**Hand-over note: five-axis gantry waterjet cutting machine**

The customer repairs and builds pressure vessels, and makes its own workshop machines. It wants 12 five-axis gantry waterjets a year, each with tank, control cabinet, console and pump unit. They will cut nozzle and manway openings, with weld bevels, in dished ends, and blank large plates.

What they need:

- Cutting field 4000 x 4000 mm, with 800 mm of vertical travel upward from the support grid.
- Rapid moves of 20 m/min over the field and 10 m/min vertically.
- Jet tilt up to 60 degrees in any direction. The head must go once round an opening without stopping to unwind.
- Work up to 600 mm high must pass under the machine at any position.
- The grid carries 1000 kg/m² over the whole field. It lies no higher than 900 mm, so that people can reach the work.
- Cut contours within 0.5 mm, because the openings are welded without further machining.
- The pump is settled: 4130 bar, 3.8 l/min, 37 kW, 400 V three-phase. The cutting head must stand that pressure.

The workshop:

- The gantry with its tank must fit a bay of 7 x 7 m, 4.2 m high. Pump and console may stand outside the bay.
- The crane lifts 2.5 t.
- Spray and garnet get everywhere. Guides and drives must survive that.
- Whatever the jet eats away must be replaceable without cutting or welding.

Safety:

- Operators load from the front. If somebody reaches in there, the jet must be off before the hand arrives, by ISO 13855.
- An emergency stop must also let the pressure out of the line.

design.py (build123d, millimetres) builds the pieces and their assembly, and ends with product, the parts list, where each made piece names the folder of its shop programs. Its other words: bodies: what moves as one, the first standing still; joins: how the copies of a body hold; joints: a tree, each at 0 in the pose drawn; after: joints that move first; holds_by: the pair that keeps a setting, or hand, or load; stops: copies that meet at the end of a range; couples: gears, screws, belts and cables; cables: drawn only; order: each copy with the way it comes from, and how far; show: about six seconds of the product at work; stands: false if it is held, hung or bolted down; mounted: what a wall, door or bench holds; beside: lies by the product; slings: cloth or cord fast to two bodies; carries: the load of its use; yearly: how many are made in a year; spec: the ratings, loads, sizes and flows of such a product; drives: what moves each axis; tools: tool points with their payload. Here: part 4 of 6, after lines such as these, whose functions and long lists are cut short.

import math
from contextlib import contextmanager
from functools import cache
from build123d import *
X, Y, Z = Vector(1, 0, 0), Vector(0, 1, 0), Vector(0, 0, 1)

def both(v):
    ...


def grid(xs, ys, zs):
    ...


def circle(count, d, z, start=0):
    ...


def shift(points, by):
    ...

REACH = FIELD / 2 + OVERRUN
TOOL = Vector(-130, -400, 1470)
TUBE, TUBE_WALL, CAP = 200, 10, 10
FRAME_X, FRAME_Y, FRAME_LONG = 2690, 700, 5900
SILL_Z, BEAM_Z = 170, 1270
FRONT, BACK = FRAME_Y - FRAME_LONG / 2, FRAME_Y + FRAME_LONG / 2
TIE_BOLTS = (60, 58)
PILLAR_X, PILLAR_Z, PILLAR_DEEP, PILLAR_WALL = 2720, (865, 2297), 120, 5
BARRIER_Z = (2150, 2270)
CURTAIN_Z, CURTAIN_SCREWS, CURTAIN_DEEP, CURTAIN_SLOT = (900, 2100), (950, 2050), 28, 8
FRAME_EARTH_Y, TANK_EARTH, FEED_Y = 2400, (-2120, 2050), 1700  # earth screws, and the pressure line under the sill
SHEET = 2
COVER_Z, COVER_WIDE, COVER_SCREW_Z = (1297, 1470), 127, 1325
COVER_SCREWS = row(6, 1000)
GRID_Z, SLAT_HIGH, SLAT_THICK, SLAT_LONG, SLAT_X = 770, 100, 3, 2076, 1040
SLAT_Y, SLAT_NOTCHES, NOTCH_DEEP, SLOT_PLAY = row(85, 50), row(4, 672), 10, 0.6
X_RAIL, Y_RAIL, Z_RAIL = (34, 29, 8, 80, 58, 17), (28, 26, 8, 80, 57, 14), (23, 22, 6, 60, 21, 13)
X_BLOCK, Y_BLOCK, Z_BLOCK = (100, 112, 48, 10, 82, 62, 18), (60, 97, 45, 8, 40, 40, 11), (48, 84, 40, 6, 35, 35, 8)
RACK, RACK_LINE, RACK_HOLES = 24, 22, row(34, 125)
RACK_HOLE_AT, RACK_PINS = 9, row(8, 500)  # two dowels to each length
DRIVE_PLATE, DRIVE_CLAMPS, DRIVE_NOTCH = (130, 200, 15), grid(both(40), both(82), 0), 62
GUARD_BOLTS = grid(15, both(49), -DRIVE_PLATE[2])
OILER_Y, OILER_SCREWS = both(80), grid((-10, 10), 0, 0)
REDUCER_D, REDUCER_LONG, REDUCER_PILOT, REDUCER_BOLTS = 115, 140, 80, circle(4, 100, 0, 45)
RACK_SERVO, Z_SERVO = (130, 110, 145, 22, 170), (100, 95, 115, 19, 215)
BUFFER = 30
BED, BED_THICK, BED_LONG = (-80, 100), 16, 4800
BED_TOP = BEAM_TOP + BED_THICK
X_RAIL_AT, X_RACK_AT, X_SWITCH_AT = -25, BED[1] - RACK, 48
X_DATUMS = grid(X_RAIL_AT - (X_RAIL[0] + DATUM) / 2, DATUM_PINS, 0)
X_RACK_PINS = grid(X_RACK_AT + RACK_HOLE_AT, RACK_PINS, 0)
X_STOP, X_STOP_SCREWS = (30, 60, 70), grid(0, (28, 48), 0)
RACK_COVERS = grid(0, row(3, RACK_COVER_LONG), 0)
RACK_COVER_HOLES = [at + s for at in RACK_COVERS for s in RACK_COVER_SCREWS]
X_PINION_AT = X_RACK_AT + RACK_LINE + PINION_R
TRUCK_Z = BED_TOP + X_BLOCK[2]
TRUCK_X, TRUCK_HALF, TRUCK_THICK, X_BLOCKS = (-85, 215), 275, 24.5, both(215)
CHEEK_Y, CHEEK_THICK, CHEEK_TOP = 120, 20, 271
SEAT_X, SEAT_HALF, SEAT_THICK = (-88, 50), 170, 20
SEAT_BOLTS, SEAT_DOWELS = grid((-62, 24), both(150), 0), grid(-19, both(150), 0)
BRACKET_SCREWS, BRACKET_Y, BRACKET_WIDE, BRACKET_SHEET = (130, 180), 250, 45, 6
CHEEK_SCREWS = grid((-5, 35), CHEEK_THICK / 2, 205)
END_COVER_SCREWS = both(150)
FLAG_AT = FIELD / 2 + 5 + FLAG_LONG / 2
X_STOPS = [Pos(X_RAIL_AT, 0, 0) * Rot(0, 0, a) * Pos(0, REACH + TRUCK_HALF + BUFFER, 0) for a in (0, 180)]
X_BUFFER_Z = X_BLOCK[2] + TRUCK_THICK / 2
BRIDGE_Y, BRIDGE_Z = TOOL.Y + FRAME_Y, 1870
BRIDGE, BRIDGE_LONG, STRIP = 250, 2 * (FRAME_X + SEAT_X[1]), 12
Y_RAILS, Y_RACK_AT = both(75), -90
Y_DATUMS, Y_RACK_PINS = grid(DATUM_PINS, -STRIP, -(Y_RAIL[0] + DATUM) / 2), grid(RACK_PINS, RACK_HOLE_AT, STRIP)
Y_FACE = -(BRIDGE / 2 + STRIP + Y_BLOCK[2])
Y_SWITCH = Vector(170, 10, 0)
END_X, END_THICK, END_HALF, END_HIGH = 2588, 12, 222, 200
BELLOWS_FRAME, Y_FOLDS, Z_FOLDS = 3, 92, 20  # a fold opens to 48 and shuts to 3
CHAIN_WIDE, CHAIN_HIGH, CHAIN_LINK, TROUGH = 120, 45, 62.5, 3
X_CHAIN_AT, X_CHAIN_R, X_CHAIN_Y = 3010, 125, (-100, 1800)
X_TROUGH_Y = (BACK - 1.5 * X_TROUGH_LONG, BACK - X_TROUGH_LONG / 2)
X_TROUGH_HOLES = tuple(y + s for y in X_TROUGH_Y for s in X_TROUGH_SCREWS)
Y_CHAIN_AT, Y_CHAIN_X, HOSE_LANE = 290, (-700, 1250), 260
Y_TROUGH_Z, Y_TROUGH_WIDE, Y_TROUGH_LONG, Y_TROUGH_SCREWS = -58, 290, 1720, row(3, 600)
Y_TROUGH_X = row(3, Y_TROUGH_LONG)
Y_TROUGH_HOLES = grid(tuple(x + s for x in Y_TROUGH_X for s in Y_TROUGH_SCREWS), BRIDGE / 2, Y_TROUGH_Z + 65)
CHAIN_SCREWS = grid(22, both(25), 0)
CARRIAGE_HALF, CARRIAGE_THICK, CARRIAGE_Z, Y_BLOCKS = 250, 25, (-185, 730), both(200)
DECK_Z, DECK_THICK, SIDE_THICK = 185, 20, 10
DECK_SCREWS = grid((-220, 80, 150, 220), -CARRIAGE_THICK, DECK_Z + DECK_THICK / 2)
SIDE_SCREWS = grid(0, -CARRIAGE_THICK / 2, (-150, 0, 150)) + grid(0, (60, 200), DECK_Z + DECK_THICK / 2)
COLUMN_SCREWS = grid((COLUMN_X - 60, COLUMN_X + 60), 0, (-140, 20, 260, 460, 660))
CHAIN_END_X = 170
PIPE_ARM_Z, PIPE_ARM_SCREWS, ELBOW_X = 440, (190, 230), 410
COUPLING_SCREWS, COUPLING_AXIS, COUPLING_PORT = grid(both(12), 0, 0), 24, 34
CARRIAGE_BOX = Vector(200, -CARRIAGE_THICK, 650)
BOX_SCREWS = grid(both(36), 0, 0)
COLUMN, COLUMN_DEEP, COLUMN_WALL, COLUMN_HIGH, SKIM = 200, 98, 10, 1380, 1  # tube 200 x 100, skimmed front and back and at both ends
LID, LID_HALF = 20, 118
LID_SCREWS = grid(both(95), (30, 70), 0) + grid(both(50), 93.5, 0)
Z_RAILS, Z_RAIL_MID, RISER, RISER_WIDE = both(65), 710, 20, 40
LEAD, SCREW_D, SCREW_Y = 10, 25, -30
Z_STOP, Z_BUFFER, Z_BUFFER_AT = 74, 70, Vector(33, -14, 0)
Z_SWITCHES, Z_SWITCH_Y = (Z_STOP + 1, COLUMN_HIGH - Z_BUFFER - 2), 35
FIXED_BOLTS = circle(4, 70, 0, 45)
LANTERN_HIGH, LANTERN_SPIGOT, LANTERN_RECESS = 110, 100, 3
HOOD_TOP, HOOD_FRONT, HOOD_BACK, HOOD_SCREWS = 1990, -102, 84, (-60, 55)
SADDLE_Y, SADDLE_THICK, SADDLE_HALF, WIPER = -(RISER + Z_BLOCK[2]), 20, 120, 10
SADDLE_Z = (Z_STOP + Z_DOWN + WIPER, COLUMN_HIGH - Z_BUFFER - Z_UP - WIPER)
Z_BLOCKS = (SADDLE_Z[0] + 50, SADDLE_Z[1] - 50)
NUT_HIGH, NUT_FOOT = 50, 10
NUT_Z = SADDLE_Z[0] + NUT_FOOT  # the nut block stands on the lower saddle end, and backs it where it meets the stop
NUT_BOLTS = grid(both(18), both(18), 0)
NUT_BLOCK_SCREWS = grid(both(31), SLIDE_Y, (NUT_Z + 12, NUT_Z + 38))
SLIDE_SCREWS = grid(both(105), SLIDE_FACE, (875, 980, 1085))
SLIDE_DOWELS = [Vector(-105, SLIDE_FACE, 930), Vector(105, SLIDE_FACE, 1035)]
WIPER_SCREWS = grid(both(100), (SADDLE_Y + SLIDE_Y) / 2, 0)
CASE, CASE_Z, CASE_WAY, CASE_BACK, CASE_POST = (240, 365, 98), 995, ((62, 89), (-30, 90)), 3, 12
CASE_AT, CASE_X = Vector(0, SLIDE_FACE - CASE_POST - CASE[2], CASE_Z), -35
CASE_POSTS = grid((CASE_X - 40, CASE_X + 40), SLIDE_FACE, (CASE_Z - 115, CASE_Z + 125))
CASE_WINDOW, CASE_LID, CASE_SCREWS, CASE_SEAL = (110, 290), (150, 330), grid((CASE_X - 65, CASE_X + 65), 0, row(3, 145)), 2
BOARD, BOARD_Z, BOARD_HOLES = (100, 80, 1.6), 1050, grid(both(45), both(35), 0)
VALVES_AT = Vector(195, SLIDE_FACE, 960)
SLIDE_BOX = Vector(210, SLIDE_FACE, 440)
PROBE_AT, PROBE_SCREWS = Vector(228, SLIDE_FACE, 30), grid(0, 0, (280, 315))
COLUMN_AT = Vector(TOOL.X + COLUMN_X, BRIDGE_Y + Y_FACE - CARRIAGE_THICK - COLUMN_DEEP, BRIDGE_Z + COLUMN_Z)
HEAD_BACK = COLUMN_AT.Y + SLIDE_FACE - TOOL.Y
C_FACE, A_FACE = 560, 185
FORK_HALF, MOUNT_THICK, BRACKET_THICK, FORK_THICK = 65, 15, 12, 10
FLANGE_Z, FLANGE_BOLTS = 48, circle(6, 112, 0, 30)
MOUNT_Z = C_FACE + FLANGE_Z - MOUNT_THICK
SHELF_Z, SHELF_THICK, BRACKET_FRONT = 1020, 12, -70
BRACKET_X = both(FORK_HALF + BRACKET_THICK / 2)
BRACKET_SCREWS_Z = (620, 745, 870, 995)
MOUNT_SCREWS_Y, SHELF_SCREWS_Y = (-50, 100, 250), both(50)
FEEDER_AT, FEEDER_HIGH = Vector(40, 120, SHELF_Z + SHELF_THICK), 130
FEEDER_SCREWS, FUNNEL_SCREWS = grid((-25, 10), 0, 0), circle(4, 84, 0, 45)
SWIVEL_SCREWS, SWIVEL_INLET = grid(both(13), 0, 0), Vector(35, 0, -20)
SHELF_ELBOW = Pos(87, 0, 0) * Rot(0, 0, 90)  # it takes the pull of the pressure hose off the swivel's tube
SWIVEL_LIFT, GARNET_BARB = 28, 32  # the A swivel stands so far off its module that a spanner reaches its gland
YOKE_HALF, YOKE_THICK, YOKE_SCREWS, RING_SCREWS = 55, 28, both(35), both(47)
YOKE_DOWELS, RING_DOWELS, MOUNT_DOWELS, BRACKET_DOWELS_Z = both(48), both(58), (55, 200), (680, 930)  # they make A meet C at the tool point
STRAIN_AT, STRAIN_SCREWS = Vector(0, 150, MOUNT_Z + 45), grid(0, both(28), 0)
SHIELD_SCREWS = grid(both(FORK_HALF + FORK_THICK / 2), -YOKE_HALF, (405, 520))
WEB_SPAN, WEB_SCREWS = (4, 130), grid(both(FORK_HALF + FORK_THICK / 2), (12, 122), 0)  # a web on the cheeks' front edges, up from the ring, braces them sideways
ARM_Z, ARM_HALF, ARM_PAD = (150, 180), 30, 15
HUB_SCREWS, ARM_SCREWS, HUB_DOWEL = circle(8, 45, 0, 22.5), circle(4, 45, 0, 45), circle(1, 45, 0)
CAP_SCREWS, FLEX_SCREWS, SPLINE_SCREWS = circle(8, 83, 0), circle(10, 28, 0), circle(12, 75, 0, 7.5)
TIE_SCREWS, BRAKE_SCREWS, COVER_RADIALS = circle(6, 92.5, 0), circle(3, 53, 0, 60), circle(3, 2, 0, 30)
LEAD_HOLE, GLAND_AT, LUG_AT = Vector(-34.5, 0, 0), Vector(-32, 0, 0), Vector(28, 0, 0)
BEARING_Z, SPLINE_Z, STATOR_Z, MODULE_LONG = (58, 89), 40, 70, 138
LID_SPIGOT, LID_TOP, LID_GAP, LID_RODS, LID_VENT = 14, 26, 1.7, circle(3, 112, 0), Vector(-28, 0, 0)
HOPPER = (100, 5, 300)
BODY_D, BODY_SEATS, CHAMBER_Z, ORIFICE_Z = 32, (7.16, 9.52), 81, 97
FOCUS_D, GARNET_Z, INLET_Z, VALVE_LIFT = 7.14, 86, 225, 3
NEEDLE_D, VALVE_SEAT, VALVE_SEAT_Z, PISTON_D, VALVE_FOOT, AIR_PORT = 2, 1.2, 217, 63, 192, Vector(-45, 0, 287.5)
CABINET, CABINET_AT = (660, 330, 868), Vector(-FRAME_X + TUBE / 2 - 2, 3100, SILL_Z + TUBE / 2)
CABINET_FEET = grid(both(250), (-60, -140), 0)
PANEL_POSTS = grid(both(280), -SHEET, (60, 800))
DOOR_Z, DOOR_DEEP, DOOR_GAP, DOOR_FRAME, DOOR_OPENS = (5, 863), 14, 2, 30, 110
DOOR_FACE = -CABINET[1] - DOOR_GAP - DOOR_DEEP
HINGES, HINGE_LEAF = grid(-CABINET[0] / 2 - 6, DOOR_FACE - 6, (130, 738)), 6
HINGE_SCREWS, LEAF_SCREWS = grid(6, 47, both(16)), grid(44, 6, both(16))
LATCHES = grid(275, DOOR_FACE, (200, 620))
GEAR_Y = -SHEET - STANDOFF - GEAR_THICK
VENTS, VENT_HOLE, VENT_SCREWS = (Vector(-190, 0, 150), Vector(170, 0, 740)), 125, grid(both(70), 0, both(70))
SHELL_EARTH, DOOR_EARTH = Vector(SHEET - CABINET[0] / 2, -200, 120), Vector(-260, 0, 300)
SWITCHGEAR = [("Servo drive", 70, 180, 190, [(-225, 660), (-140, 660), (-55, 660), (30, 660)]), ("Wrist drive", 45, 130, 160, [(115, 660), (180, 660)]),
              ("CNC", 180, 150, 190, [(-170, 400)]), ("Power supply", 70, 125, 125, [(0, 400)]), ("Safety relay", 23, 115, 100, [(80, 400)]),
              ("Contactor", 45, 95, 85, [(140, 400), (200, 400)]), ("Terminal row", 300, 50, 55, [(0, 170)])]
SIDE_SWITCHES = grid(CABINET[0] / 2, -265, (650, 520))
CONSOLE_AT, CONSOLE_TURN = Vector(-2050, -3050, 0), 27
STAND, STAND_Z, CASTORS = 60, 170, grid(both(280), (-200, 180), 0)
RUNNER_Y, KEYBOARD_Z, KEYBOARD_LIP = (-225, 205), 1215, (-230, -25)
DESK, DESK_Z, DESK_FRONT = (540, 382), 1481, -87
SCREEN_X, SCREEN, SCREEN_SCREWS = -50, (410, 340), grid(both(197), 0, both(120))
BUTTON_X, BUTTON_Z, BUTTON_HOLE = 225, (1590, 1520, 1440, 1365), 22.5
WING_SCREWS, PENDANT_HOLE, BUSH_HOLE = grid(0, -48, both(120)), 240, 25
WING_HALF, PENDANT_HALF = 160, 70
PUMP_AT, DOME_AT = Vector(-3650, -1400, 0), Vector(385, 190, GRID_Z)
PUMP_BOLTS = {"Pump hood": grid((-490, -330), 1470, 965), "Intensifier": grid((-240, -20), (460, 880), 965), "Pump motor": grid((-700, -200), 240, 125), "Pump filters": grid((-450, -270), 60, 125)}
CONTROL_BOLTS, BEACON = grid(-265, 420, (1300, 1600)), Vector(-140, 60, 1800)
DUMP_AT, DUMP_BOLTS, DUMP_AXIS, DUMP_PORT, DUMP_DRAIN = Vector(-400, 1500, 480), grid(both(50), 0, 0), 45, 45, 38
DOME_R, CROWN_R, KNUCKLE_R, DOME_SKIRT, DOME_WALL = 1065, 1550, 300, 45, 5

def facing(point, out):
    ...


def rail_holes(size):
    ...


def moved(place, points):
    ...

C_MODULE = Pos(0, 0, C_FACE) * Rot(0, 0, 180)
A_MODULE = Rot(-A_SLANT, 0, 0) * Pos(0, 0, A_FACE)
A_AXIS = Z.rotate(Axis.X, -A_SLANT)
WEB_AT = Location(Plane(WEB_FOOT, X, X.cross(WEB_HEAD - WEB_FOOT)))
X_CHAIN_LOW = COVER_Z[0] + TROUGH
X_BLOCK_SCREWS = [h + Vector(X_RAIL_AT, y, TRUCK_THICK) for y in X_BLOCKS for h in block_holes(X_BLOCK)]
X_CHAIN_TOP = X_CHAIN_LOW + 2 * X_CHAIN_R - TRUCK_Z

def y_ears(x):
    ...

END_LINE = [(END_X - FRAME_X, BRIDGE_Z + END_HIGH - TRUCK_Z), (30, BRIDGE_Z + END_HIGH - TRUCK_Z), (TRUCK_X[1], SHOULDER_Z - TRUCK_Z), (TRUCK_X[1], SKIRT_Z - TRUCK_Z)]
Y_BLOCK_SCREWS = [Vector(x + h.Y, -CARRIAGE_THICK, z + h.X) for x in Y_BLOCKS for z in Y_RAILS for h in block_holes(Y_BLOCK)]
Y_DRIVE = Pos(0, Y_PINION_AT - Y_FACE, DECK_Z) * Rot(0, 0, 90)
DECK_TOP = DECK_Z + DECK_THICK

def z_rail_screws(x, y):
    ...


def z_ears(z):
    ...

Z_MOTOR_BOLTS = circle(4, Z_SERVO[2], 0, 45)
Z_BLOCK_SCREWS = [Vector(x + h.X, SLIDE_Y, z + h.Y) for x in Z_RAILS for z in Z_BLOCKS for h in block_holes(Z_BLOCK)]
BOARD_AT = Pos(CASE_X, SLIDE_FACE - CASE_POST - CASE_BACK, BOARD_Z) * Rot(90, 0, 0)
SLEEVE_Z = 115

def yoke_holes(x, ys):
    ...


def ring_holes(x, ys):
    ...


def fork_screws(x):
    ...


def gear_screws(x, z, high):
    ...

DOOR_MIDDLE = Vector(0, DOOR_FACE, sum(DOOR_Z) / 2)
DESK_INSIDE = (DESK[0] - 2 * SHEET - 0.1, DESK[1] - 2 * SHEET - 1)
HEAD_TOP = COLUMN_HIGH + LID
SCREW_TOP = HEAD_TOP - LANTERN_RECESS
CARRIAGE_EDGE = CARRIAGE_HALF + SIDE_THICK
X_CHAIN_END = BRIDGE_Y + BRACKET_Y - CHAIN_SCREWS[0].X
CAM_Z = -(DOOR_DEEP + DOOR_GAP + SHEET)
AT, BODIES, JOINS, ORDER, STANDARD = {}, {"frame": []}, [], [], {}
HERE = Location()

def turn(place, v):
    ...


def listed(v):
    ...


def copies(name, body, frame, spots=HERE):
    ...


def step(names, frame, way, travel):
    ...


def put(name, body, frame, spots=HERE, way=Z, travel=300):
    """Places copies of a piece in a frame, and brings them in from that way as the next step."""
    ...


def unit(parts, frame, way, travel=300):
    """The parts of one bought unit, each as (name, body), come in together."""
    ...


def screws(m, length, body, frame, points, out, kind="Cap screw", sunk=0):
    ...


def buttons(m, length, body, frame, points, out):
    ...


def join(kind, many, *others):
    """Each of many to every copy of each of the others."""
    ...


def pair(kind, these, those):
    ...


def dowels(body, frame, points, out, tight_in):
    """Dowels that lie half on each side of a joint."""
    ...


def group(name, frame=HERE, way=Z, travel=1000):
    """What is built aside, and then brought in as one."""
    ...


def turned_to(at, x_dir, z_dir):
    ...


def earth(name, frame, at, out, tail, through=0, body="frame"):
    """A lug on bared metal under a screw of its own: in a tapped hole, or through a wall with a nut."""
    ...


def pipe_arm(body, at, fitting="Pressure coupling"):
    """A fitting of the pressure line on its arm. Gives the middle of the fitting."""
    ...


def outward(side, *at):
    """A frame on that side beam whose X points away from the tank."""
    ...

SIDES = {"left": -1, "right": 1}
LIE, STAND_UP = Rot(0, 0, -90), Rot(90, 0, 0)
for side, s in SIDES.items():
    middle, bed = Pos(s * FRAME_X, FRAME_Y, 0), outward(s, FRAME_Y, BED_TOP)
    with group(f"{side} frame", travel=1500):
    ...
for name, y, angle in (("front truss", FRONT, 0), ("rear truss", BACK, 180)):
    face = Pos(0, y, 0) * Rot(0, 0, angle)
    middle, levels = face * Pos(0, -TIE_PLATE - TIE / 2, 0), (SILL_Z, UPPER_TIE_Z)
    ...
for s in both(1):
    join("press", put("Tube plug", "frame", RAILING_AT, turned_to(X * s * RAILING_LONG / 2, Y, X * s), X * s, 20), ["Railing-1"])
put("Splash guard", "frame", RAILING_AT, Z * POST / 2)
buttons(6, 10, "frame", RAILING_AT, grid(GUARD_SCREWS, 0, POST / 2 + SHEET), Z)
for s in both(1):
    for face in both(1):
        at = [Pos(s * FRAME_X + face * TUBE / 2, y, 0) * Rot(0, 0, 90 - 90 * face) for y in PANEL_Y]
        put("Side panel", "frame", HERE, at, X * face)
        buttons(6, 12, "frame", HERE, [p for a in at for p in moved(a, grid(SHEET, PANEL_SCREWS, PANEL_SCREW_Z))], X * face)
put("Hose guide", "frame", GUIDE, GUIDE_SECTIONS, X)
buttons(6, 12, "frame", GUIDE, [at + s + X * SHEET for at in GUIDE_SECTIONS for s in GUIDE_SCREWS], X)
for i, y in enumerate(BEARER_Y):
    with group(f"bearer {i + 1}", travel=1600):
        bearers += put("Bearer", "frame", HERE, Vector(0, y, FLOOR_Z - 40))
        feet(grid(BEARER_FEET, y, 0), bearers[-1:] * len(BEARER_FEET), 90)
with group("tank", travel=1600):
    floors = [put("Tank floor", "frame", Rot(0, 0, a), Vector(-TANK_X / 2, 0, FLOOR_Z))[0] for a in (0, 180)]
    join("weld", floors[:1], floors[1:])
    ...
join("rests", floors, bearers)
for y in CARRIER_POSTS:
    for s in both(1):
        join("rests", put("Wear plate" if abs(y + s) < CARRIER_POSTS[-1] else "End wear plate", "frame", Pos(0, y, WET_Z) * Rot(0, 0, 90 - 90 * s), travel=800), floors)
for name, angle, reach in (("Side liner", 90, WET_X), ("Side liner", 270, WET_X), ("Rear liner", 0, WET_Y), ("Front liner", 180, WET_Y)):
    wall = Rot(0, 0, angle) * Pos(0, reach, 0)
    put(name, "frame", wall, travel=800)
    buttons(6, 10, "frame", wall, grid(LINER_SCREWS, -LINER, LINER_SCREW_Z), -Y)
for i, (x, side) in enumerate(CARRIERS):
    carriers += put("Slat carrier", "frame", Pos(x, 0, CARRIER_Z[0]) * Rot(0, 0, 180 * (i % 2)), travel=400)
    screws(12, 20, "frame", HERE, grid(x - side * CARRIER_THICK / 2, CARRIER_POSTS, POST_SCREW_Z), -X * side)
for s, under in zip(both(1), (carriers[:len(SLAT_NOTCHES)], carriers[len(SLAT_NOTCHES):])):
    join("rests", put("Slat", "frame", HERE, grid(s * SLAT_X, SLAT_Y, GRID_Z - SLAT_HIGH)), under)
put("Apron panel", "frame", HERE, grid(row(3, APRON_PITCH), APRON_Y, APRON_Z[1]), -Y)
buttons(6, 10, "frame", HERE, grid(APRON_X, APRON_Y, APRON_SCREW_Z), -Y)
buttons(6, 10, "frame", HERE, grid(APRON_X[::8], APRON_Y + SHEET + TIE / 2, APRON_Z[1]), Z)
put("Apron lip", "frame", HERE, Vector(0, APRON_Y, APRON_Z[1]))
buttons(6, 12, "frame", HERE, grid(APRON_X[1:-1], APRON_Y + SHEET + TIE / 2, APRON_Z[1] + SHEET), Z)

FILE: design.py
for side, s in SIDES.items():
    foot = Pos(s * PILLAR_X, FRONT - PILLAR_DEEP / 2, 0)
    with group(f"{side} pillar", way=-Y):
        pillar = put("Pillar", "frame", foot, Z * PILLAR_Z[0])
        join("weld", put("Pillar cap", "frame", foot, Z * PILLAR_Z[1]), pillar)
    screws(10, 16, "frame", foot, grid(both(TIE_BOLTS[0] / 2), PILLAR_DEEP / 2 - PILLAR_WALL, tuple(BEAM_Z + z for z in both(TIE_BOLTS[1]))), -Y)
    inner = foot * Rot(0, 0, 90 + 90 * s) * Pos(TUBE / 2, 0, 0)
    put("Light curtain", "frame", inner, way=X)
    screws(5, 35, "frame", inner, grid(CURTAIN_DEEP, 0, CURTAIN_SCREWS), X)
    eye = inner * Pos(0, 0, sum(BARRIER_Z) / 2)
    put("Light barrier", "frame", eye, way=X)
    screws(5, 50, "frame", eye, grid(45, 0, both(60)), X)


def rack_drive(name, body, at):
    """Servo, reducer and pinion on their plate, which slides into mesh and is then clamped."""
    with group(f"{name} drive", at, X, 250):
        unit([("Reducer", body), ("Reducer output", f"{name} pinion"), ("Reducer input", f"{name} rotor")], at, Z)
        put("Drive plate", body, at, way=-Z, travel=60)
        screws(8, 20, body, at, shift(REDUCER_BOLTS, -Z * 6.5), -Z)
        put("Pinion", f"{name} pinion", at, way=-Z, travel=40)
        put("Pinion washer", f"{name} pinion", at, -Z * 46, -Z, 20)
        screws(10, 20, f"{name} pinion", at, [-Z * 46], -Z)
        if name != "Y":
            put("Pinion guard", body, at, way=-Z, travel=60)
            put("Guard sleeve", body, at, shift(GUARD_BOLTS, -Z * 10), -Z, 50)
            put("Washer M6", body, at, shift(GUARD_BOLTS, -Z * 11.6), -Z, 40)
            screws(6, 20, body, at, shift(GUARD_BOLTS, -Z * 11.6), -Z, sunk=37)
        for y in OILER_Y:
            oiler = at * Pos(0, y, -DRIVE_PLATE[2])
            put("Rack oiler", body, oiler, way=-Z, travel=60)
            screws(5, 20, body, oiler, shift(OILER_SCREWS, -Z * 8), -Z, sunk=24)
        top = at * Pos(0, 0, REDUCER_LONG) * Rot(0, 0, 180 * (name == "X1") - 90 * (name == "Y"))
        step(copies("Rack servo", body, top) + copies("Rack rotor", f"{name} rotor", at, Z * REDUCER_LONG), at, Z, 70)
        screws(8, 25, body, top, circle(4, RACK_SERVO[2], 12, 45), Z)
    thick = DECK_THICK if name == "Y" else TRUCK_THICK
    put("Washer M10", body, at, shift(DRIVE_CLAMPS, Z * thick), travel=20)
    screws(10, 35 if name == "Y" else 40, body, at, shift(DRIVE_CLAMPS, Z * (thick + 2)), Z)
    return at


def limit_switch(body, frame, point, drop):
    put("Limit switch", body, frame, point - Z * drop, travel=70)
    put("Switch nut", body, frame, point, travel=70)


# X axis: rail, rack and truck on each side
DRIVES = {}
for side, s in SIDES.items():
    bed, truck = outward(s, FRAME_Y, BED_TOP), outward(s, BRIDGE_Y, TRUCK_Z)
    tight_in = [f"Rail bed-{(s + 3) // 2}"]
    join("press", put("Dowel 6x20", "frame", bed, shift(X_DATUMS, -Z * BED_THICK), travel=25), tight_in)
    put("X rail", "frame", bed, X * X_RAIL_AT)
    screws(8, 30, "frame", bed, grid(X_RAIL_AT, rail_holes(X_RAIL), X_RAIL[5]), Z)
    put("X block", "bridge", truck, grid(X_RAIL_AT, X_BLOCKS, -X_BLOCK[2]), Y * s, 3100)
    put("Rack", "frame", bed, X * X_RACK_AT)
    screws(6, 25, "frame", bed, grid(X_RACK_AT + RACK_HOLE_AT, RACK_HOLES, RACK - 7), Z)
    join("press", put("Dowel 6x36", "frame", bed, shift(X_RACK_PINS, -Z * STRIP), travel=40), tight_in)
    put("Rack cover", "frame", bed, RACK_COVERS)
    buttons(4, 10, "frame", bed, shift(RACK_COVER_HOLES, Z * SHEET), Z)
    for at in X_STOPS[::-1]:
        put("X stop", "frame", bed * at)
        screws(10, 80, "frame", bed * at, shift(X_STOP_SCREWS, Z * X_STOP[2]), Z)
        put("Buffer", "frame", bed * at, facing(Z * X_BUFFER_Z, -Y), -Y, 20)
    with group(f"{side} truck", travel=200):
        plate = put("Truck plate", "bridge", truck)
        cheeks = put("Truck cheek", "bridge", truck, grid(0, both(CHEEK_Y), 0))
        join("weld", cheeks, plate, put("Truck seat", "bridge", truck, Z * (CHEEK_TOP + SEAT_THICK)))
    screws(10, 30, "bridge", truck, shift(X_BLOCK_SCREWS, -Z * 10.5), Z)
    limit_switch("bridge", truck, Vector(X_SWITCH_AT, 0, TRUCK_THICK), TRUCK_THICK + X_BLOCK[2] - 12)
    DRIVES[f"X{(s + 3) // 2}"] = rack_drive(f"X{(s + 3) // 2}", "bridge", truck * Pos(X_PINION_AT, 0, 0))
TRUCK_FITTING = pipe_arm("bridge", turned_to((-FRAME_X - CHEEK_SCREWS[0].X - PIPE_ARM_SCREWS[1], BRIDGE_Y - CHEEK_Y - CHEEK_THICK / 2, TRUCK_Z + CHEEK_SCREWS[0].Z), X, -Z), "Pressure elbow")

# Bridge
SPAN = Pos(0, BRIDGE_Y, BRIDGE_Z)
with group("bridge beam"):
    beam = put("Bridge beam", "bridge", SPAN)
    join("weld", put("Rail strip", "bridge", SPAN, grid(0, -BRIDGE / 2, Y_RAILS), -Y), beam)
    join("weld", put("Rack strip", "bridge", SPAN, Vector(0, Y_RACK_AT, BRIDGE / 2)), beam)
    join("weld", put("Switch flag", "bridge", SPAN, [Pos(Y_SWITCH + Vector(x, 0, BRIDGE / 2)) * LIE for x in both(FLAG_AT)]), beam)
    Y_STOPS = [Pos(0, -BRIDGE / 2, 0) * Rot(0, a, 0) * Pos(REACH + CARRIAGE_EDGE + BUFFER, 0, 0) for a in (180, 0)]
    join("weld", put("Y stop", "bridge", SPAN, Y_STOPS, -Y), beam)
    for s in both(1):
        join("weld", put("Bellows plate", "bridge", SPAN, X * s * (END_X + END_THICK / 2), X * s, 200), beam)
        join("weld", put("Bridge pad", "bridge", outward(s, BRIDGE_Y, BRIDGE_Z - BRIDGE / 2 - SEAT_THICK), way=-Z, travel=100), beam)
for s in both(1):
    seat = outward(s, BRIDGE_Y, BRIDGE_Z - BRIDGE / 2)
    screws(12, 40, "bridge", seat, SEAT_BOLTS, Z)
    join("press", put("Dowel 10x36", "bridge", seat, shift(SEAT_DOWELS, -Z * 38), travel=50), [f"Truck seat-{(s + 3) // 2}"])
Y_RAIL_FOOT = -BRIDGE / 2 - STRIP
for i, z in enumerate(Y_RAILS):
    join("press", put("Dowel 6x16", "bridge", SPAN * Pos(0, STRIP - BRIDGE / 2, z), [facing(p, -Y) for p in Y_DATUMS], -Y, 25), [f"Rail strip-{i + 1}"])
put("Y rail", "bridge", SPAN, [Pos(0, Y_RAIL_FOOT, z) * STAND_UP * LIE for z in Y_RAILS], -Y)
screws(8, 25, "bridge", SPAN, grid(rail_holes(Y_RAIL), Y_RAIL_FOOT - Y_RAIL[5], Y_RAILS), -Y)
put("Rack", "bridge", SPAN, Pos(0, Y_RACK_AT, BRIDGE / 2 + STRIP) * Rot(0, 0, 90))
screws(6, 25, "bridge", SPAN, grid(RACK_HOLES, Y_RACK_AT + RACK_HOLE_AT, BRIDGE / 2 + STRIP + RACK - 7), Z)
join("press", put("Dowel 6x36", "bridge", SPAN, shift(Y_RACK_PINS, Vector(0, Y_RACK_AT, BRIDGE / 2 - STRIP)), travel=40), ["Rack strip-1"])
for x in Y_BLOCKS[::-1]:
    put("Y block", "carriage", SPAN, [Pos(TOOL.X + x, Y_RAIL_FOOT, z) * STAND_UP * LIE for z in Y_RAILS], -X, round(TOOL.X + x + 2400))
for at in Y_STOPS:
    put("Buffer", "bridge", SPAN * at, facing((0, -21, 0), -X), -X, 20)
put("Y trough", "bridge", SPAN, grid(Y_TROUGH_X, BRIDGE / 2, Y_TROUGH_Z), Y)
buttons(6, 12, "bridge", SPAN, shift(Y_TROUGH_HOLES, Y * TROUGH), Y)
LANE = SPAN * Pos(0, BRIDGE / 2 + HOSE_LANE, Y_TROUGH_Z)
put("Pressure coupling", "bridge", LANE, Pos(0, 0, -10) * STAND_UP)
buttons(5, 10, "bridge", LANE, shift(COUPLING_SCREWS, -Z * TROUGH), -Z)
TROUGH_FITTING = LANE.position + Z * (COUPLING_AXIS - 10)

# Carriage with its column
CARRIAGE, UPRIGHT = Pos(TOOL.X, BRIDGE_Y + Y_FACE, BRIDGE_Z), Pos(COLUMN_AT)
with group("carriage", way=-Y, travel=700):
    put("Column", "carriage", UPRIGHT)
    put("Column foot", "carriage", UPRIGHT, -Z * LID, -Z)
    screws(5, 30, "carriage", UPRIGHT, shift(LID_SCREWS, -Z * LID), -Z)
    put("Carriage plate", "carriage", CARRIAGE, way=Y)
    screws(8, 35, "carriage", CARRIAGE, COLUMN_SCREWS, Y)
screws(8, 35, "carriage", CARRIAGE, Y_BLOCK_SCREWS, -Y)
put("Carriage deck", "carriage", CARRIAGE, way=Y, travel=500)
screws(8, 40, "carriage", CARRIAGE, DECK_SCREWS, -Y)
for name, s in (("Left carriage side", -1), ("Carriage side", 1)):
    put(name, "carriage", CARRIAGE, X * s * (CARRIAGE_HALF + SIDE_THICK / 2), -Y, 350)
    screws(6, 16, "carriage", CARRIAGE, shift(SIDE_SCREWS, X * s * (CARRIAGE_EDGE - 6.5)), X * s, sunk=6.5)
DRIVES["Y"] = rack_drive("Y", "carriage", CARRIAGE * Y_DRIVE)
limit_switch("carriage", CARRIAGE, Y_SWITCH + Vector(0, -Y_FACE, DECK_TOP), DECK_TOP - BRIDGE / 2 - 12)
CARRIAGE_FITTING = pipe_arm("carriage", CARRIAGE * Pos(0, 0, PIPE_ARM_Z), "Pressure side elbow")
put("Junction box", "carriage", CARRIAGE, CARRIAGE_BOX, -Y)
screws(5, 16, "carriage", CARRIAGE, shift(BOX_SCREWS, CARRIAGE_BOX - Y * 5), -Y)

# Z axis
put("Rail riser", "carriage", UPRIGHT, [Pos(x, 0, Z_RAIL_MID) * Rot(0, 180 * (x < 0), 0) for x in Z_RAILS], -Y)
put("Z rail", "carriage", UPRIGHT, [Pos(x, -RISER, Z_RAIL_MID) * STAND_UP for x in Z_RAILS], -Y)
screws(6, 45, "carriage", UPRIGHT, z_rail_screws(Z_RAILS, -RISER - Z_RAIL[5]), -Y)
for z in Z_BLOCKS:
    put("Z block", "slide", UPRIGHT, [Pos(x, -RISER, z) * STAND_UP for x in Z_RAILS], travel=COLUMN_HIGH + 60 - z)
put("Z switch", "carriage", UPRIGHT, grid(COLUMN / 2, Z_SWITCH_Y, Z_SWITCHES), X, 40)
screws(4, 20, "carriage", UPRIGHT, grid(COLUMN / 2 + 12, Z_SWITCH_Y, tuple(z + s for z in Z_SWITCHES for s in both(10))), X)

LEAD_AXIS = UPRIGHT * Pos(0, SCREW_Y, 0)
# The floating bearing: its balls, which are left out, hold the outer ring against the spring
put("Wave spring", "carriage", LEAD_AXIS, -Z * 15, travel=30)
_, inner = unit([("Foot bearing outer", "carriage"), ("Foot bearing inner", "Z screw")], LEAD_AXIS * Pos(0, 0, -13), Z, 30)
with group("ball screw", travel=1500):
    screw_and_nut = step(copies("Ball screw", "Z screw", LEAD_AXIS) + copies("Ball nut", "slide", LEAD_AXIS, Z * NUT_Z), HERE, Z, 100)
    put("Nut block", "slide", UPRIGHT, Z * NUT_Z, -Z, 1100)
    screws(6, 25, "slide", LEAD_AXIS, shift(NUT_BOLTS, Z * (NUT_Z + NUT_HIGH + 12)), Z)
join("press", [inner], screw_and_nut[:1])
put("Column head", "carriage", UPRIGHT, Z * COLUMN_HIGH, travel=100)
screws(5, 30, "carriage", UPRIGHT, shift(LID_SCREWS, Z * HEAD_TOP), Z)
TOP, RECESS = (LEAD_AXIS * Pos(0, 0, z) for z in (HEAD_TOP, SCREW_TOP))
unit([("Fixed bearing", "carriage"), ("Fixed bearing rings", "Z screw")], RECESS, Z, 100)
screws(6, 35, "carriage", RECESS, shift(FIXED_BOLTS, Z * 20), Z)
put("Coupling", "Z screw", TOP, travel=60)
put("Lantern", "carriage", TOP, travel=120)
unit([("Z servo", "carriage"), ("Z rotor", "Z screw")], TOP * Pos(0, 0, LANTERN_HIGH), Z, 70)
join("clamp", ["Coupling-1"], ["Ball screw-1", "Z rotor-1"])
screws(8, 140, "carriage", TOP, shift(Z_MOTOR_BOLTS, Z * (LANTERN_HIGH + 12)), Z)
put("Z stop", "carriage", UPRIGHT, Z_BUFFER_AT, travel=20)
put("Z buffer", "carriage", UPRIGHT, facing(Z_BUFFER_AT + Z * COLUMN_HIGH, -Z), -Z, 20)
put("Saddle", "slide", UPRIGHT, way=-Y)
screws(6, 20, "slide", UPRIGHT, shift(Z_BLOCK_SCREWS, Y * 6.5), -Y)
for z, up in zip(SADDLE_Z, both(1)):
    end = UPRIGHT * Pos(0, 0, z) * Rot(0, 90 - 90 * up, 0)
    put("Saddle end", "slide", end, way=-Y, travel=120)
    screws(5, 16, "slide", end, shift(WIPER_SCREWS, Z * (WIPER - 5.5)), Z)
# The nut block is pushed down on the saddle end while its screws are tightened
screws(8, 25, "slide", UPRIGHT, shift(NUT_BLOCK_SCREWS, Y * 8.5), -Y)

# Bellows, by the ears of their end frames
for name, low, high in (("Lower bellows", 0, SADDLE_Z[0] - WIPER), ("Upper bellows", SADDLE_Z[1] + WIPER, COLUMN_HIGH)):
    put(name, "carriage", UPRIGHT, Z * low, -Y, 120)
    buttons(5, 10, "slide" if low else "carriage", UPRIGHT, z_ears(low + BELLOWS_FRAME), Z)
    buttons(5, 10, "carriage" if low else "slide", UPRIGHT, z_ears(high - BELLOWS_FRAME), -Z)
for name, low, high in (("Left bellows", -END_X, TOOL.X - CARRIAGE_EDGE), ("Right bellows", TOOL.X + CARRIAGE_EDGE, END_X)):
    put(name, "bridge", SPAN, Pos(low, 0, 0) * Rot(0, 90, 0), -Y, 400)
    buttons(5, 10, "bridge" if low == -END_X else "carriage", SPAN, y_ears(low + BELLOWS_FRAME), X)
    buttons(5, 10, "bridge" if high == END_X else "carriage", SPAN, y_ears(high - BELLOWS_FRAME), -X)


def rotary_module(name, fixed, out, at, way):
    """Builds the C or the A module on the bench, and lowers it into its plate."""
    fast = f"{name} rotor"
    with group(f"{name} module", at, way, 80):
        with group(f"{name} output", at):
            hub = put("Output hub", out, at)
            tube = put("Cable tube", out, at)
            join("glue", tube, hub)
            with group(f"{name} cap", at, travel=160):
                cap = put("Front cap", fixed, at)
                join("press", put("Output seal", fixed, at, Z * 2, -Z, 20), cap)
            unit([("Output bearing", fixed), ("Output bearing ring", out)], at, Z, 160)
            screws(4, 20, out, at, shift(HUB_SCREWS, Z * 4.5), -Z)
        put("Gear housing", fixed, at, travel=160)
        screws(4, 25, fixed, at, shift(CAP_SCREWS, Z * 6.5), -Z)
        put("Flexspline", out, at, travel=130)
        screws(4, 10, out, at, shift(FLEX_SCREWS, Z * 33), Z)
        put("Circular spline", fixed, at, travel=130)
        screws(3, 12, fixed, at, shift(SPLINE_SCREWS, Z * (SPLINE_Z + 7)), Z)
        with group(f"{name} motor", at, travel=130):
            housing = put("Motor housing", fixed, at)
            front = unit([("Rotor bearing outer", fixed), ("Rotor bearing inner", fast)], at * Pos(0, 0, BEARING_Z[0]), Z, 50)
            join("glue", put("Wrist stator", fixed, at, travel=40), housing)
            with group(f"{name} shaft", at, travel=70):
                shaft = put("Rotor shaft", fast, at)
                join("glue", put("Wrist rotor", fast, at, travel=70), shaft)
            join("press", put("Wave generator", fast, at, way=-Z, travel=20) + front[1:], shaft)
            rear = unit([("Rotor bearing outer", fixed), ("Rotor bearing inner", fast)], at * Pos(0, 0, BEARING_Z[1]), Z, 50)
            join("press", rear[1:], shaft)
            join("press", rear[:1], put("End shield", fixed, at, travel=50))
            # The brake's disc is pressed on while the shaft's front end still stands on the anvil
            join("press", unit([("Brake", fixed), ("Brake disc", fast)], at, Z, 50)[1:], shaft)
        screws(3, 50, fixed, at, shift(TIE_SCREWS, Z * 100), Z)
        pair("glue", unit([("Encoder head", fixed), ("Encoder ring", fast), ("Output encoder ring", out)], at, Z, 30)[1:], shaft + tube)
        screws(3, 25, fixed, at, shift(BRAKE_SCREWS, Z * 126), Z)
        cover = put("Module cover", fixed, at, travel=50)
        for radial in COVER_RADIALS:
            buttons(3, 8, fixed, at, [radial * 42 + Z * 103], radial)
        join("press", put("Tube seal", fixed, at, Z * 134, travel=20), cover)
        put("Cable gland", fixed, at, GLAND_AT + Z * MODULE_LONG, travel=20)
        join("press", put("Dowel 3x16", out, at, shift(HUB_DOWEL, -Z * 9), -Z, 20), hub)
    screws(5, 20, fixed, at, shift(FLANGE_BOLTS, Z * 58), Z)
    return cover


# Slide and head
WRIST = Pos(TOOL)
C_AT, A_AT = WRIST * C_MODULE, WRIST * A_MODULE
with group("slide", way=-Y, travel=500):
    put("Head mount", "slide", WRIST, Z * (MOUNT_Z + MOUNT_THICK))
    for s in both(1):
        dowels("slide", WRIST, grid(s * FORK_HALF, MOUNT_DOWELS, MOUNT_Z + MOUNT_THICK / 2), X * s, "Head mount-1")
    for s, x in zip(both(1), BRACKET_X):
        cheek = put("Head cheek", "slide", WRIST, X * x, X * s, 40)
        screws(6, 22, "slide", WRIST, grid(s * (FORK_HALF + BRACKET_THICK), MOUNT_SCREWS_Y, MOUNT_Z + MOUNT_THICK / 2), X * s)
        dowels("slide", WRIST, grid(x, HEAD_BACK, BRACKET_DOWELS_Z), Y, cheek[0])
    put("Slide plate", "slide", UPRIGHT, way=Y, travel=40)
    screws(6, 25, "slide", WRIST, grid(BRACKET_X, HEAD_BACK + 13.5, BRACKET_SCREWS_Z), Y)
    STRAIN = WRIST * Pos(STRAIN_AT + X * (FORK_HALF + BRACKET_THICK))
    put("Collision sensor", "slide", STRAIN, way=X, travel=30)
    screws(5, 20, "slide", STRAIN, shift(STRAIN_SCREWS, X * 10), X)
screws(8, 40, "slide", UPRIGHT, SLIDE_SCREWS, -Y)
join("press", put("Dowel 10x36", "slide", UPRIGHT, [facing(p + Y * 2, Y) for p in SLIDE_DOWELS], -Y, 50), ["Saddle-1"])
cover = rotary_module("C", "slide", "fork", C_AT, Z)
screws(4, 8, "slide", C_AT, [LUG_AT + Z * MODULE_LONG], Z)  # shuts the hole that only A needs
join("glue", put("Hose sleeve", "slide", C_AT, Z * SLEEVE_Z), cover)
with group("fork", way=-Z, travel=30):
    put("Fork ring", "fork", A_AT, Z * FLANGE_Z)
    for s in both(1):
        dowels("fork", WRIST, ring_holes(s * FORK_HALF, RING_DOWELS), X * s, "Fork ring-1")
    rotary_module("A", "fork", "nozzle", A_AT, Z)
    unit([("A swivel", "fork"), ("A swivel stem", "nozzle")], A_AT * Pos(0, 0, MODULE_LONG + SWIVEL_LIFT), Z, 40)
    screws(4, 40, "fork", A_AT, [LUG_AT + Z * (MODULE_LONG + SWIVEL_LIFT + 6)], Z)
    for s in both(1):
        put("Fork cheek", "fork", WRIST, X * s * (FORK_HALF + FORK_THICK / 2), X * s, 40)
        if s < 0:
            with group("yoke", way=X, travel=160):
                put("Yoke", "fork", WRIST, Z * C_FACE)
                for end in both(1):
                    dowels("fork", WRIST, yoke_holes(end * FORK_HALF, YOKE_DOWELS), X * end, "Yoke-1")
        screws(6, 20, "fork", WRIST, fork_screws(s * (FORK_HALF + FORK_THICK)), X * s)
screws(5, 35, "fork", C_AT, shift(ARM_SCREWS, -Z * YOKE_THICK), -Z)
put("Fork web", "fork", WRIST * WEB_AT, travel=40)
buttons(4, 10, "fork", WRIST * WEB_AT, shift(WEB_SCREWS, Z * SHEET), Z)
put("Nozzle arm", "nozzle", WRIST, way=-A_AXIS, travel=40)
screws(5, 22, "nozzle", A_AT, shift(ARM_SCREWS, -Z * ARM_PAD), -Z)
put("Collimating tube", "nozzle", WRIST, way=-Z, travel=80)
put("Tube nut", "nozzle", WRIST, Z * ARM_Z[1], travel=40)
unit([("Valve body", "nozzle"), ("Valve actuator", "nozzle"), ("Valve needle", "needle")], WRIST, Z, 24)
put("Quick exhaust", "nozzle", WRIST, facing(AIR_PORT, -X), -X, 20)
# The garnet inlet looks away from the A module, so that its hose stays above the work at both ends of A
MIXER = WRIST * Rot(0, 0, 90)
with group("cutting head", way=-Z, travel=30):
    put("Mixing body", "nozzle", MIXER)
    put("Mixing chamber", "nozzle", MIXER, travel=50)
    put("Garnet nipple", "nozzle", MIXER, facing((-BODY_D / 2, 0, GARNET_Z), -X), -X, 20)
    put("Orifice", "nozzle", WRIST, travel=40)
join("clamp", put("Focusing tube", "nozzle", WRIST, way=-Z, travel=40), put("Collet", "nozzle", WRIST, way=-Z, travel=60))
put("Nozzle nut", "nozzle", WRIST, way=-Z, travel=70)
put("Fork shield", "fork", WRIST, way=-Y)
buttons(4, 10, "fork", WRIST, shift(SHIELD_SCREWS, -Y * SHEET), -Y)

# Board, air valves and sensors on the slide plate
BOARD_CASE = UPRIGHT * Pos(CASE_AT)
put("Case post", "slide", UPRIGHT, [facing(p, -Y) for p in CASE_POSTS], -Y, 30)
with group("board case", way=-Y, travel=130):
    case = put("Board case", "slide", BOARD_CASE)
    join("press", put("Clinch nut", "slide", BOARD_CASE, [facing(p + Y * SHEET, Y) for p in CASE_SCREWS], Y, 20), case)
    join("weld", put("Case back", "slide", BOARD_CASE, way=Y, travel=120), case)
    join("press", put("Case grommet", "slide", BOARD_CASE, X * CASE[0] / 2, X, 15), case)
screws(5, 30, "slide", UPRIGHT, shift(CASE_POSTS, -Y * (CASE_POST + CASE_BACK)), -Y)
put("Board standoff", "slide", UPRIGHT * BOARD_AT, BOARD_HOLES, travel=120)
put("IO board", "slide", UPRIGHT * BOARD_AT, Z * 10)
screws(3, 6, "slide", UPRIGHT * BOARD_AT, shift(BOARD_HOLES, Z * (10 + BOARD[2])), Z)
with group("case lid", way=-Y, travel=30):
    join("glue", put("Case lid", "slide", BOARD_CASE), put("Case seal", "slide", BOARD_CASE, way=Y, travel=20))
buttons(5, 12, "slide", BOARD_CASE, shift(CASE_SCREWS, -Y * (CASE_SEAL + SHEET)), -Y)
for name, at in (("Air valves", VALVES_AT), ("Junction box", SLIDE_BOX)):
    put(name, "slide", UPRIGHT, at, -Y)
    screws(5, 16, "slide", UPRIGHT, shift(BOX_SCREWS, at - Y * 5), -Y)
put("Height sensor", "slide", UPRIGHT, PROBE_AT, -Y, 60)
screws(5, 20, "slide", UPRIGHT, shift(PROBE_SCREWS, PROBE_AT - Y * 10), -Y)

# Swivel, garnet feeder and hopper on their shelf
SHELF_AT, FEEDER = WRIST * Pos(0, 0, SHELF_Z), WRIST * Pos(FEEDER_AT)
LID_Z = FEEDER_HIGH + 50 + HOPPER[2] + LID_GAP - LID_SPIGOT
with group("shelf", way=-Y, travel=400):
    put("Shelf", "slide", SHELF_AT)
    unit([("C swivel", "slide"), ("C swivel stem", "fork")], SHELF_AT, -Z)
    screws(5, 20, "slide", SHELF_AT, shift(SWIVEL_SCREWS, Z * SHELF_THICK), Z)
    put("Pressure elbow", "slide", SHELF_AT * SHELF_ELBOW, Pos(0, 0, SHELF_THICK - 10) * STAND_UP, travel=20)
    screws(5, 20, "slide", SHELF_AT * SHELF_ELBOW, COUPLING_SCREWS, -Z)
    with group("hopper"):
        put("Garnet feeder", "slide", FEEDER)
        funnel = put("Funnel", "slide", FEEDER, Z * FEEDER_HIGH)
        screws(5, 16, "slide", FEEDER, shift(FUNNEL_SCREWS, Z * (FEEDER_HIGH - 6)), -Z)
        hopper = put("Hopper", "slide", FEEDER, Z * (FEEDER_HIGH + 50))
        join("glue", hopper, funnel)
        put("Lid rod", "slide", FEEDER, shift(LID_RODS, Z * (FEEDER_HIGH + 48 + 330)), travel=20)
        # Three knurled nuts draw the lid onto a flat seal, squeezed 15%. The garnet stops coming when it reaches the dip tube, and its air leaves by the filter
        with group("lid", travel=120):
            lid = put("Hopper lid", "slide", FEEDER, Z * LID_Z)
            join("glue", put("Lid ring", "slide", FEEDER, Z * (LID_Z + LID_SPIGOT - 2), -Z, 20), lid)
            put("Dip tube", "slide", FEEDER, Z * (LID_Z + LID_TOP), travel=120)
            put("Vent filter", "slide", FEEDER, LID_VENT + Z * (LID_Z + LID_TOP), travel=20)
        put("Lid nut", "slide", FEEDER, shift(LID_RODS, Z * (LID_Z + LID_TOP)), travel=25)
    screws(5, 20, "slide", FEEDER, shift(FEEDER_SCREWS, Vector(0, -25, -SHELF_THICK)), -Z)
screws(6, 25, "slide", SHELF_AT, grid(BRACKET_X, SHELF_SCREWS_Y, SHELF_THICK), Z)
SHELF_FITTING = (SHELF_AT * SHELF_ELBOW).position + Z * (SHELF_THICK + COUPLING_AXIS - 10)

# Cabinet
CUPBOARD = Pos(CABINET_AT) * Rot(0, 0, -90)
with group("cabinet", CUPBOARD, -Y, 500):
    shell = put("Cabinet shell", "frame", CUPBOARD)
    join("press", put("Clinch nut", "frame", CUPBOARD, [facing(at + s + X * SHEET, X) for at in HINGES for s in HINGE_SCREWS], X, 20), shell)
    join("weld", put("Cabinet floor", "frame", CUPBOARD, way=-Z) + put("Cabinet roof", "frame", CUPBOARD, Z * (CABINET[2] - 3)), shell)
    pair("weld", put("Cabinet rail", "frame", CUPBOARD, grid(0, -CABINET[1], (3, CABINET[2] - 3 - DOOR_FRAME)), -Y, 20), ["Cabinet floor-1", "Cabinet roof-1"])
    join("press", put("Floor entry", "frame", CUPBOARD, Z * 3, travel=20), ["Cabinet floor-1"])
    join("press", put("Roof entry", "frame", CUPBOARD, Z * CABINET[2], travel=20), ["Cabinet roof-1"])
    earth("shell", CUPBOARD, SHELL_EARTH, X, Y, SHEET)
    put("Plate standoff", "frame", CUPBOARD, [facing(p, -Y) for p in PANEL_POSTS], -Y, 30)
    buttons(6, 10, "frame", CUPBOARD, shift(PANEL_POSTS, Y * SHEET), Y)
    put("Gear plate", "frame", CUPBOARD, way=-Y, travel=400)
    buttons(6, 12, "frame", CUPBOARD, shift(PANEL_POSTS, Y * (GEAR_Y + SHEET)), -Y)
screws(8, 16, "frame", CUPBOARD, shift(CABINET_FEET, Z * 3), Z)
for name, _, _, high, places in SWITCHGEAR:
    put(name, "frame", CUPBOARD, [Vector(x, GEAR_Y, z) for x, z in places], -Y, 400)
    buttons(5, 10, "frame", CUPBOARD, [p - Y * 3 for x, z in places for p in gear_screws(x, z, high)], -Y)


def panel_switch(name, frame, points):
    put(name, "frame", frame, [facing(p, -Y) for p in points], -Y, 60)
    put("Button nut", "frame", frame, [facing(p + Y * SHEET, Y) for p in points], Y, 45)


for name, at in zip(("Main switch", "Stop button"), SIDE_SWITCHES):
    panel_switch(name, CUPBOARD * Pos(at) * Rot(0, 0, 90), [Vector()])
DOOR, LATCH_NAMES = CUPBOARD * Pos(0, DOOR_FACE + SHEET, 0), ("lower latch", "upper latch")
with group("door"):
    door = put("Cabinet door", "door", CUPBOARD, DOOR_MIDDLE)
    join("glue", put("Door seal", "door", CUPBOARD, DOOR_MIDDLE, Y, 30), door)
    earth("door", DOOR, DOOR_EARTH, Y, X, SHEET, "door")
    for name, at in zip(("Filter fan", "Exit filter"), VENTS):
        put(name, "door", DOOR, at - Y * SHEET, -Y, 70)
        screws(4, 8, "door", DOOR, shift(VENT_SCREWS, at), Y)
    for at in HINGES:
        unit([("Door hinge", "frame"), ("Hinge leaf", "door")], CUPBOARD * Pos(at), -Y, 80)
        buttons(5, 8, "door", CUPBOARD, shift(LEAF_SCREWS, at + Y * SHEET), Y)
    for name, at in zip(LATCH_NAMES, LATCHES):
        latch = CUPBOARD * Pos(at) * STAND_UP
        unit([("Latch housing", "door"), ("Latch handle", name)], latch, Z, 40)
        put("Button nut", "door", latch, facing(-Z * SHEET, -Z), -Z, 30)
        put("Latch cam", name, latch, way=-Z, travel=20)
        buttons(5, 8, name, latch, [Z * (CAM_Z - 4)], -Z)
# The door goes on from the hinges' side, so that its cams slip behind the frame
ORDER[-1] = {"put": ["@door"], "path": [listed(turn(CUPBOARD, way)) for way in (-X * 18, -Y * 200)]}
buttons(5, 12, "frame", CUPBOARD, [at + s - X * HINGE_LEAF for at in HINGES for s in HINGE_SCREWS], -X)

# Energy chains. Each is one chain that rolls; it is drawn as a fixed run and a loop that rides with its moving end
put("X trough", "frame", HERE, grid(-FRAME_X - TUBE / 2, X_TROUGH_Y, X_CHAIN_LOW), -X)
buttons(6, 12, "frame", HERE, grid(-FRAME_X - TUBE / 2 - TROUGH, X_TROUGH_HOLES, COVER_SCREW_Z), -X)
join("press", put("Trough grommet", "frame", AT["X trough"][1], travel=20), ["X trough-2"])
LEFT_TRUCK = outward(-1, BRIDGE_Y, TRUCK_Z)
put("Chain bracket", "bridge", LEFT_TRUCK, -Y * BRACKET_Y)
screws(8, 20, "bridge", LEFT_TRUCK, grid(BRACKET_SCREWS, -BRACKET_Y, TRUCK_THICK + BRACKET_SHEET), Z)
X_RUN, X_LOOP = (Pos(-X_CHAIN_AT, y, z) * Rot(0, 0, 90) for y, z in ((X_CHAIN_Y[0], X_CHAIN_LOW), (X_CHAIN_END, TRUCK_Z + X_CHAIN_TOP)))
Y_RUN, Y_LOOP = SPAN * Pos(Y_CHAIN_X[0], Y_CHAIN_AT, Y_TROUGH_Z), SPAN * Pos(TOOL.X + CHAIN_END_X, Y_CHAIN_AT, DECK_TOP)
for axis, fixed, moving, run, loop in (("X", "frame", "bridge", X_RUN, X_LOOP), ("Y", "bridge", "carriage", Y_RUN, Y_LOOP)):
    chain = copies(f"{axis} chain run", fixed, run) + copies(f"{axis} chain loop", moving, loop)
    ORDER.append({"put": chain, "path": [[0, 0, 60], listed(turn(run, Y * 300))]})
    buttons(6, 16, fixed, run, shift(CHAIN_SCREWS, Z * 5), Z)
    put("Nut M6", fixed, run, [facing(p - Z * TROUGH, -Z) for p in CHAIN_SCREWS], -Z, 20)
    buttons(6, 12, moving, loop, shift(CHAIN_SCREWS, Z * 5), Z)

# Covers
for side, s in SIDES.items():
    at, truck = outward(s, FRAME_Y, COVER_Z[1]) * Pos(-TUBE / 2, 0, 0), outward(s, BRIDGE_Y, TRUCK_Z)
    put("Rail cover", "frame", at, way=-X, travel=150)
    buttons(6, 12, "frame", at, grid(-SHEET, COVER_SCREWS, COVER_SCREW_Z - COVER_Z[1]), -X)
    with group(f"{side} end cover", truck, X, 400):
        wrap = put("Cable cover" if s < 0 else "End cover", "bridge", truck)
        for end in both(1):
            join("weld", put("Cover cheek", "bridge", truck, Y * end * (END_HALF - SHEET / 2), Y * end, 30), wrap)
        if s < 0:
            join("press", put("Cover grommet", "bridge", truck, X * (TRUCK_X[1] + SHEET), X, 15), wrap)
    buttons(5, 12, "bridge", truck, grid(END_LINE[0][0] + END_THICK / 2, END_COVER_SCREWS, END_LINE[0][1] + SHEET), Z)
    buttons(5, 12, "bridge", truck, grid(TRUCK_X[1] + SHEET, both(190), TRUCK_THICK / 2), X)
with group("hood", travel=700):
    join("weld", put("Hood", "carriage", UPRIGHT, Z * COLUMN_HIGH), put("Hood back", "carriage", UPRIGHT, Z * COLUMN_HIGH) + put("Hood rib", "carriage", UPRIGHT, Z * COLUMN_HIGH, -Y, 20))
for s in both(1):
    buttons(5, 10, "carriage", UPRIGHT, grid(s * (LID_HALF + SHEET), HOOD_SCREWS, COLUMN_HIGH + LID / 2), X * s)

CONSOLE = Pos(CONSOLE_AT) * Rot(0, 0, CONSOLE_TURN)
DESK_AT = CONSOLE * Pos(0, 0, DESK_Z)
with group("console", way=-Y):
    bar = put("Stand bar", "frame", CONSOLE, Z * STAND_Z)
    runners = put("Stand runner", "frame", CONSOLE, grid(both(CASTORS[-1].X), 0, STAND_Z))
    post = put("Stand post", "frame", CONSOLE, Z * (STAND_Z + STAND / 2))
    join("weld", runners + post, bar)
    pair("weld", put("Castor pad", "frame", CONSOLE, shift(CASTORS, Z * (STAND_Z - STAND / 2)), -Z, 30), [r for r in runners for _ in range(2)])
    back = put("Desk back", "frame", DESK_AT, Rot(0, 0, 180))
    shelf = put("Keyboard shelf", "frame", CONSOLE, Z * KEYBOARD_Z, -Y)
    join("weld", back + shelf, post)
    join("weld", put("Shelf gusset", "frame", CONSOLE, Z * KEYBOARD_Z, -Z, 50), shelf, post)
    join("weld", put("Desk stay", "frame", DESK_AT, way=Y, travel=50), back, post)
    join("press", put("Cable sleeve", "frame", CONSOLE, facing(Z * (STAND_Z - STAND / 2), -Z), -Z, 70), bar)
    for s in both(1):
        join("press", put("Clinch nut", "frame", DESK_AT, [facing(p + X * s * (DESK_INSIDE[0] / 2 - SHEET), -X * s) for p in WING_SCREWS], -X * s, 20), back)
    join("press", put("Cable bush", "frame", DESK_AT, grid((0, -PENDANT_HOLE), 0, SHEET - DESK_INSIDE[1] / 2), travel=20), back)
    for at in CASTORS:
        unit([("Castor", "frame"), ("Castor wheel", "frame")], CONSOLE * Pos(at), -Z, 20)
    with group("desk", CONSOLE, -Y, 100):
        put("Desk front", "frame", DESK_AT)
        face = DESK_AT * Pos(SCREEN_X, DESK_FRONT, 0)
        JOINS.append([*unit([("Screen frame", "frame"), ("Screen", "frame")], face, -Y, 80), "glue"])
        screws(4, 8, "frame", face, shift(SCREEN_SCREWS, Y * SHEET), Y)
        for name, heights in (("Stop button", BUTTON_Z[:1]), ("Start button", BUTTON_Z[1:2]), ("Push button", BUTTON_Z[2:])):
            panel_switch(name, CONSOLE, grid(BUTTON_X, DESK_FRONT, heights))
    for s in both(1):
        wing = DESK_AT * Rot(0, 90 - 90 * s, 0) * Pos(DESK[0] / 2, 0, 0)
        put("Desk wing", "frame", wing, way=X, travel=30)
        buttons(5, 12, "frame", wing, shift(WING_SCREWS, X * SHEET), X)
    PENDANT_AT = DESK_AT * Pos(DESK[0] / 2 + 30, -64, WING_HALF - PENDANT_HALF - 15)
    join("rests", put("Pendant", "frame", PENDANT_AT, travel=180), ["Desk wing-2"])

PUMP = ("Pump frame", "Pump hood", "Pump control", "Pump beacon", "Intensifier", "Pump motor", "Pump filters")
with group("pump unit", way=-X, travel=1500):
    unit([(name, "frame") for name in PUMP], Pos(PUMP_AT), Z)
    for bolts in PUMP_BOLTS.values():
        screws(10, 30, "frame", Pos(PUMP_AT), bolts, Z)
    screws(10, 30, "frame", Pos(PUMP_AT), CONTROL_BOLTS, X)
    DUMP = Pos(PUMP_AT + DUMP_AT)
    put("Dump valve", "frame", DUMP, way=Y, travel=50)
    screws(8, 20, "frame", DUMP, shift(DUMP_BOLTS, Y * 8), Y)
FEED_LINE = [Vector(DUMP.position.X, DUMP.position.Y + DUMP_AXIS, 0), Vector(-3500, FEED_Y, 0)]
put("Hose bridge", "frame", turned_to((FEED_LINE[0] + FEED_LINE[1]) / 2, FEED_LINE[1] - FEED_LINE[0], Z))


def slats_under(x, y, reach):
    return [f"Slat-{(x > 0) * len(SLAT_Y) + round((y + off - SLAT_Y[0]) / (SLAT_Y[1] - SLAT_Y[0])) + 1}" for off in both(reach)]


join("rests", put("Vessel end", "frame", HERE, DOME_AT, travel=150), *(slats_under(x, DOME_AT.Y, 700) for x in both(DOME_R)))
for name, x, y in (("Sample plate", -950, -1230), ("Sample plate", -1500, 1230), ("Offcut", -60, -1290), ("Sample disc", 1420, -1010)):
    join("rests", put(name, "frame", HERE, Vector(x, y, GRID_Z), travel=120), slats_under(x, y, 180))


# ---------------------------------------------------------------- cables and hoses; their hidden ways

def vectors(points):
    return [Vector(p) for p in points]

def laid(body, points, r, frame=HERE):
    """A way along straight lines, with its corners bent to that radius."""
    line = moved(frame, vectors(points))
    ways = [(b - a).normalized() for a, b in zip(line, line[1:])]
    stops = [(line[0], ways[0])]
    for p, a, b in zip(line[1:], ways, ways[1:]):
        reach = r * math.tan(math.radians(a.get_angle(b)) / 2)
        stops += [(p - a * reach, a), (p + b * reach, b)] * (reach > 0.1)
    stops.append((line[-1], ways[-1]))
    return [[body, listed(p), listed(way)] for (p, way), after in zip(stops, stops[1:] + [None]) if not after or (after[0] - p).length > 0.5]
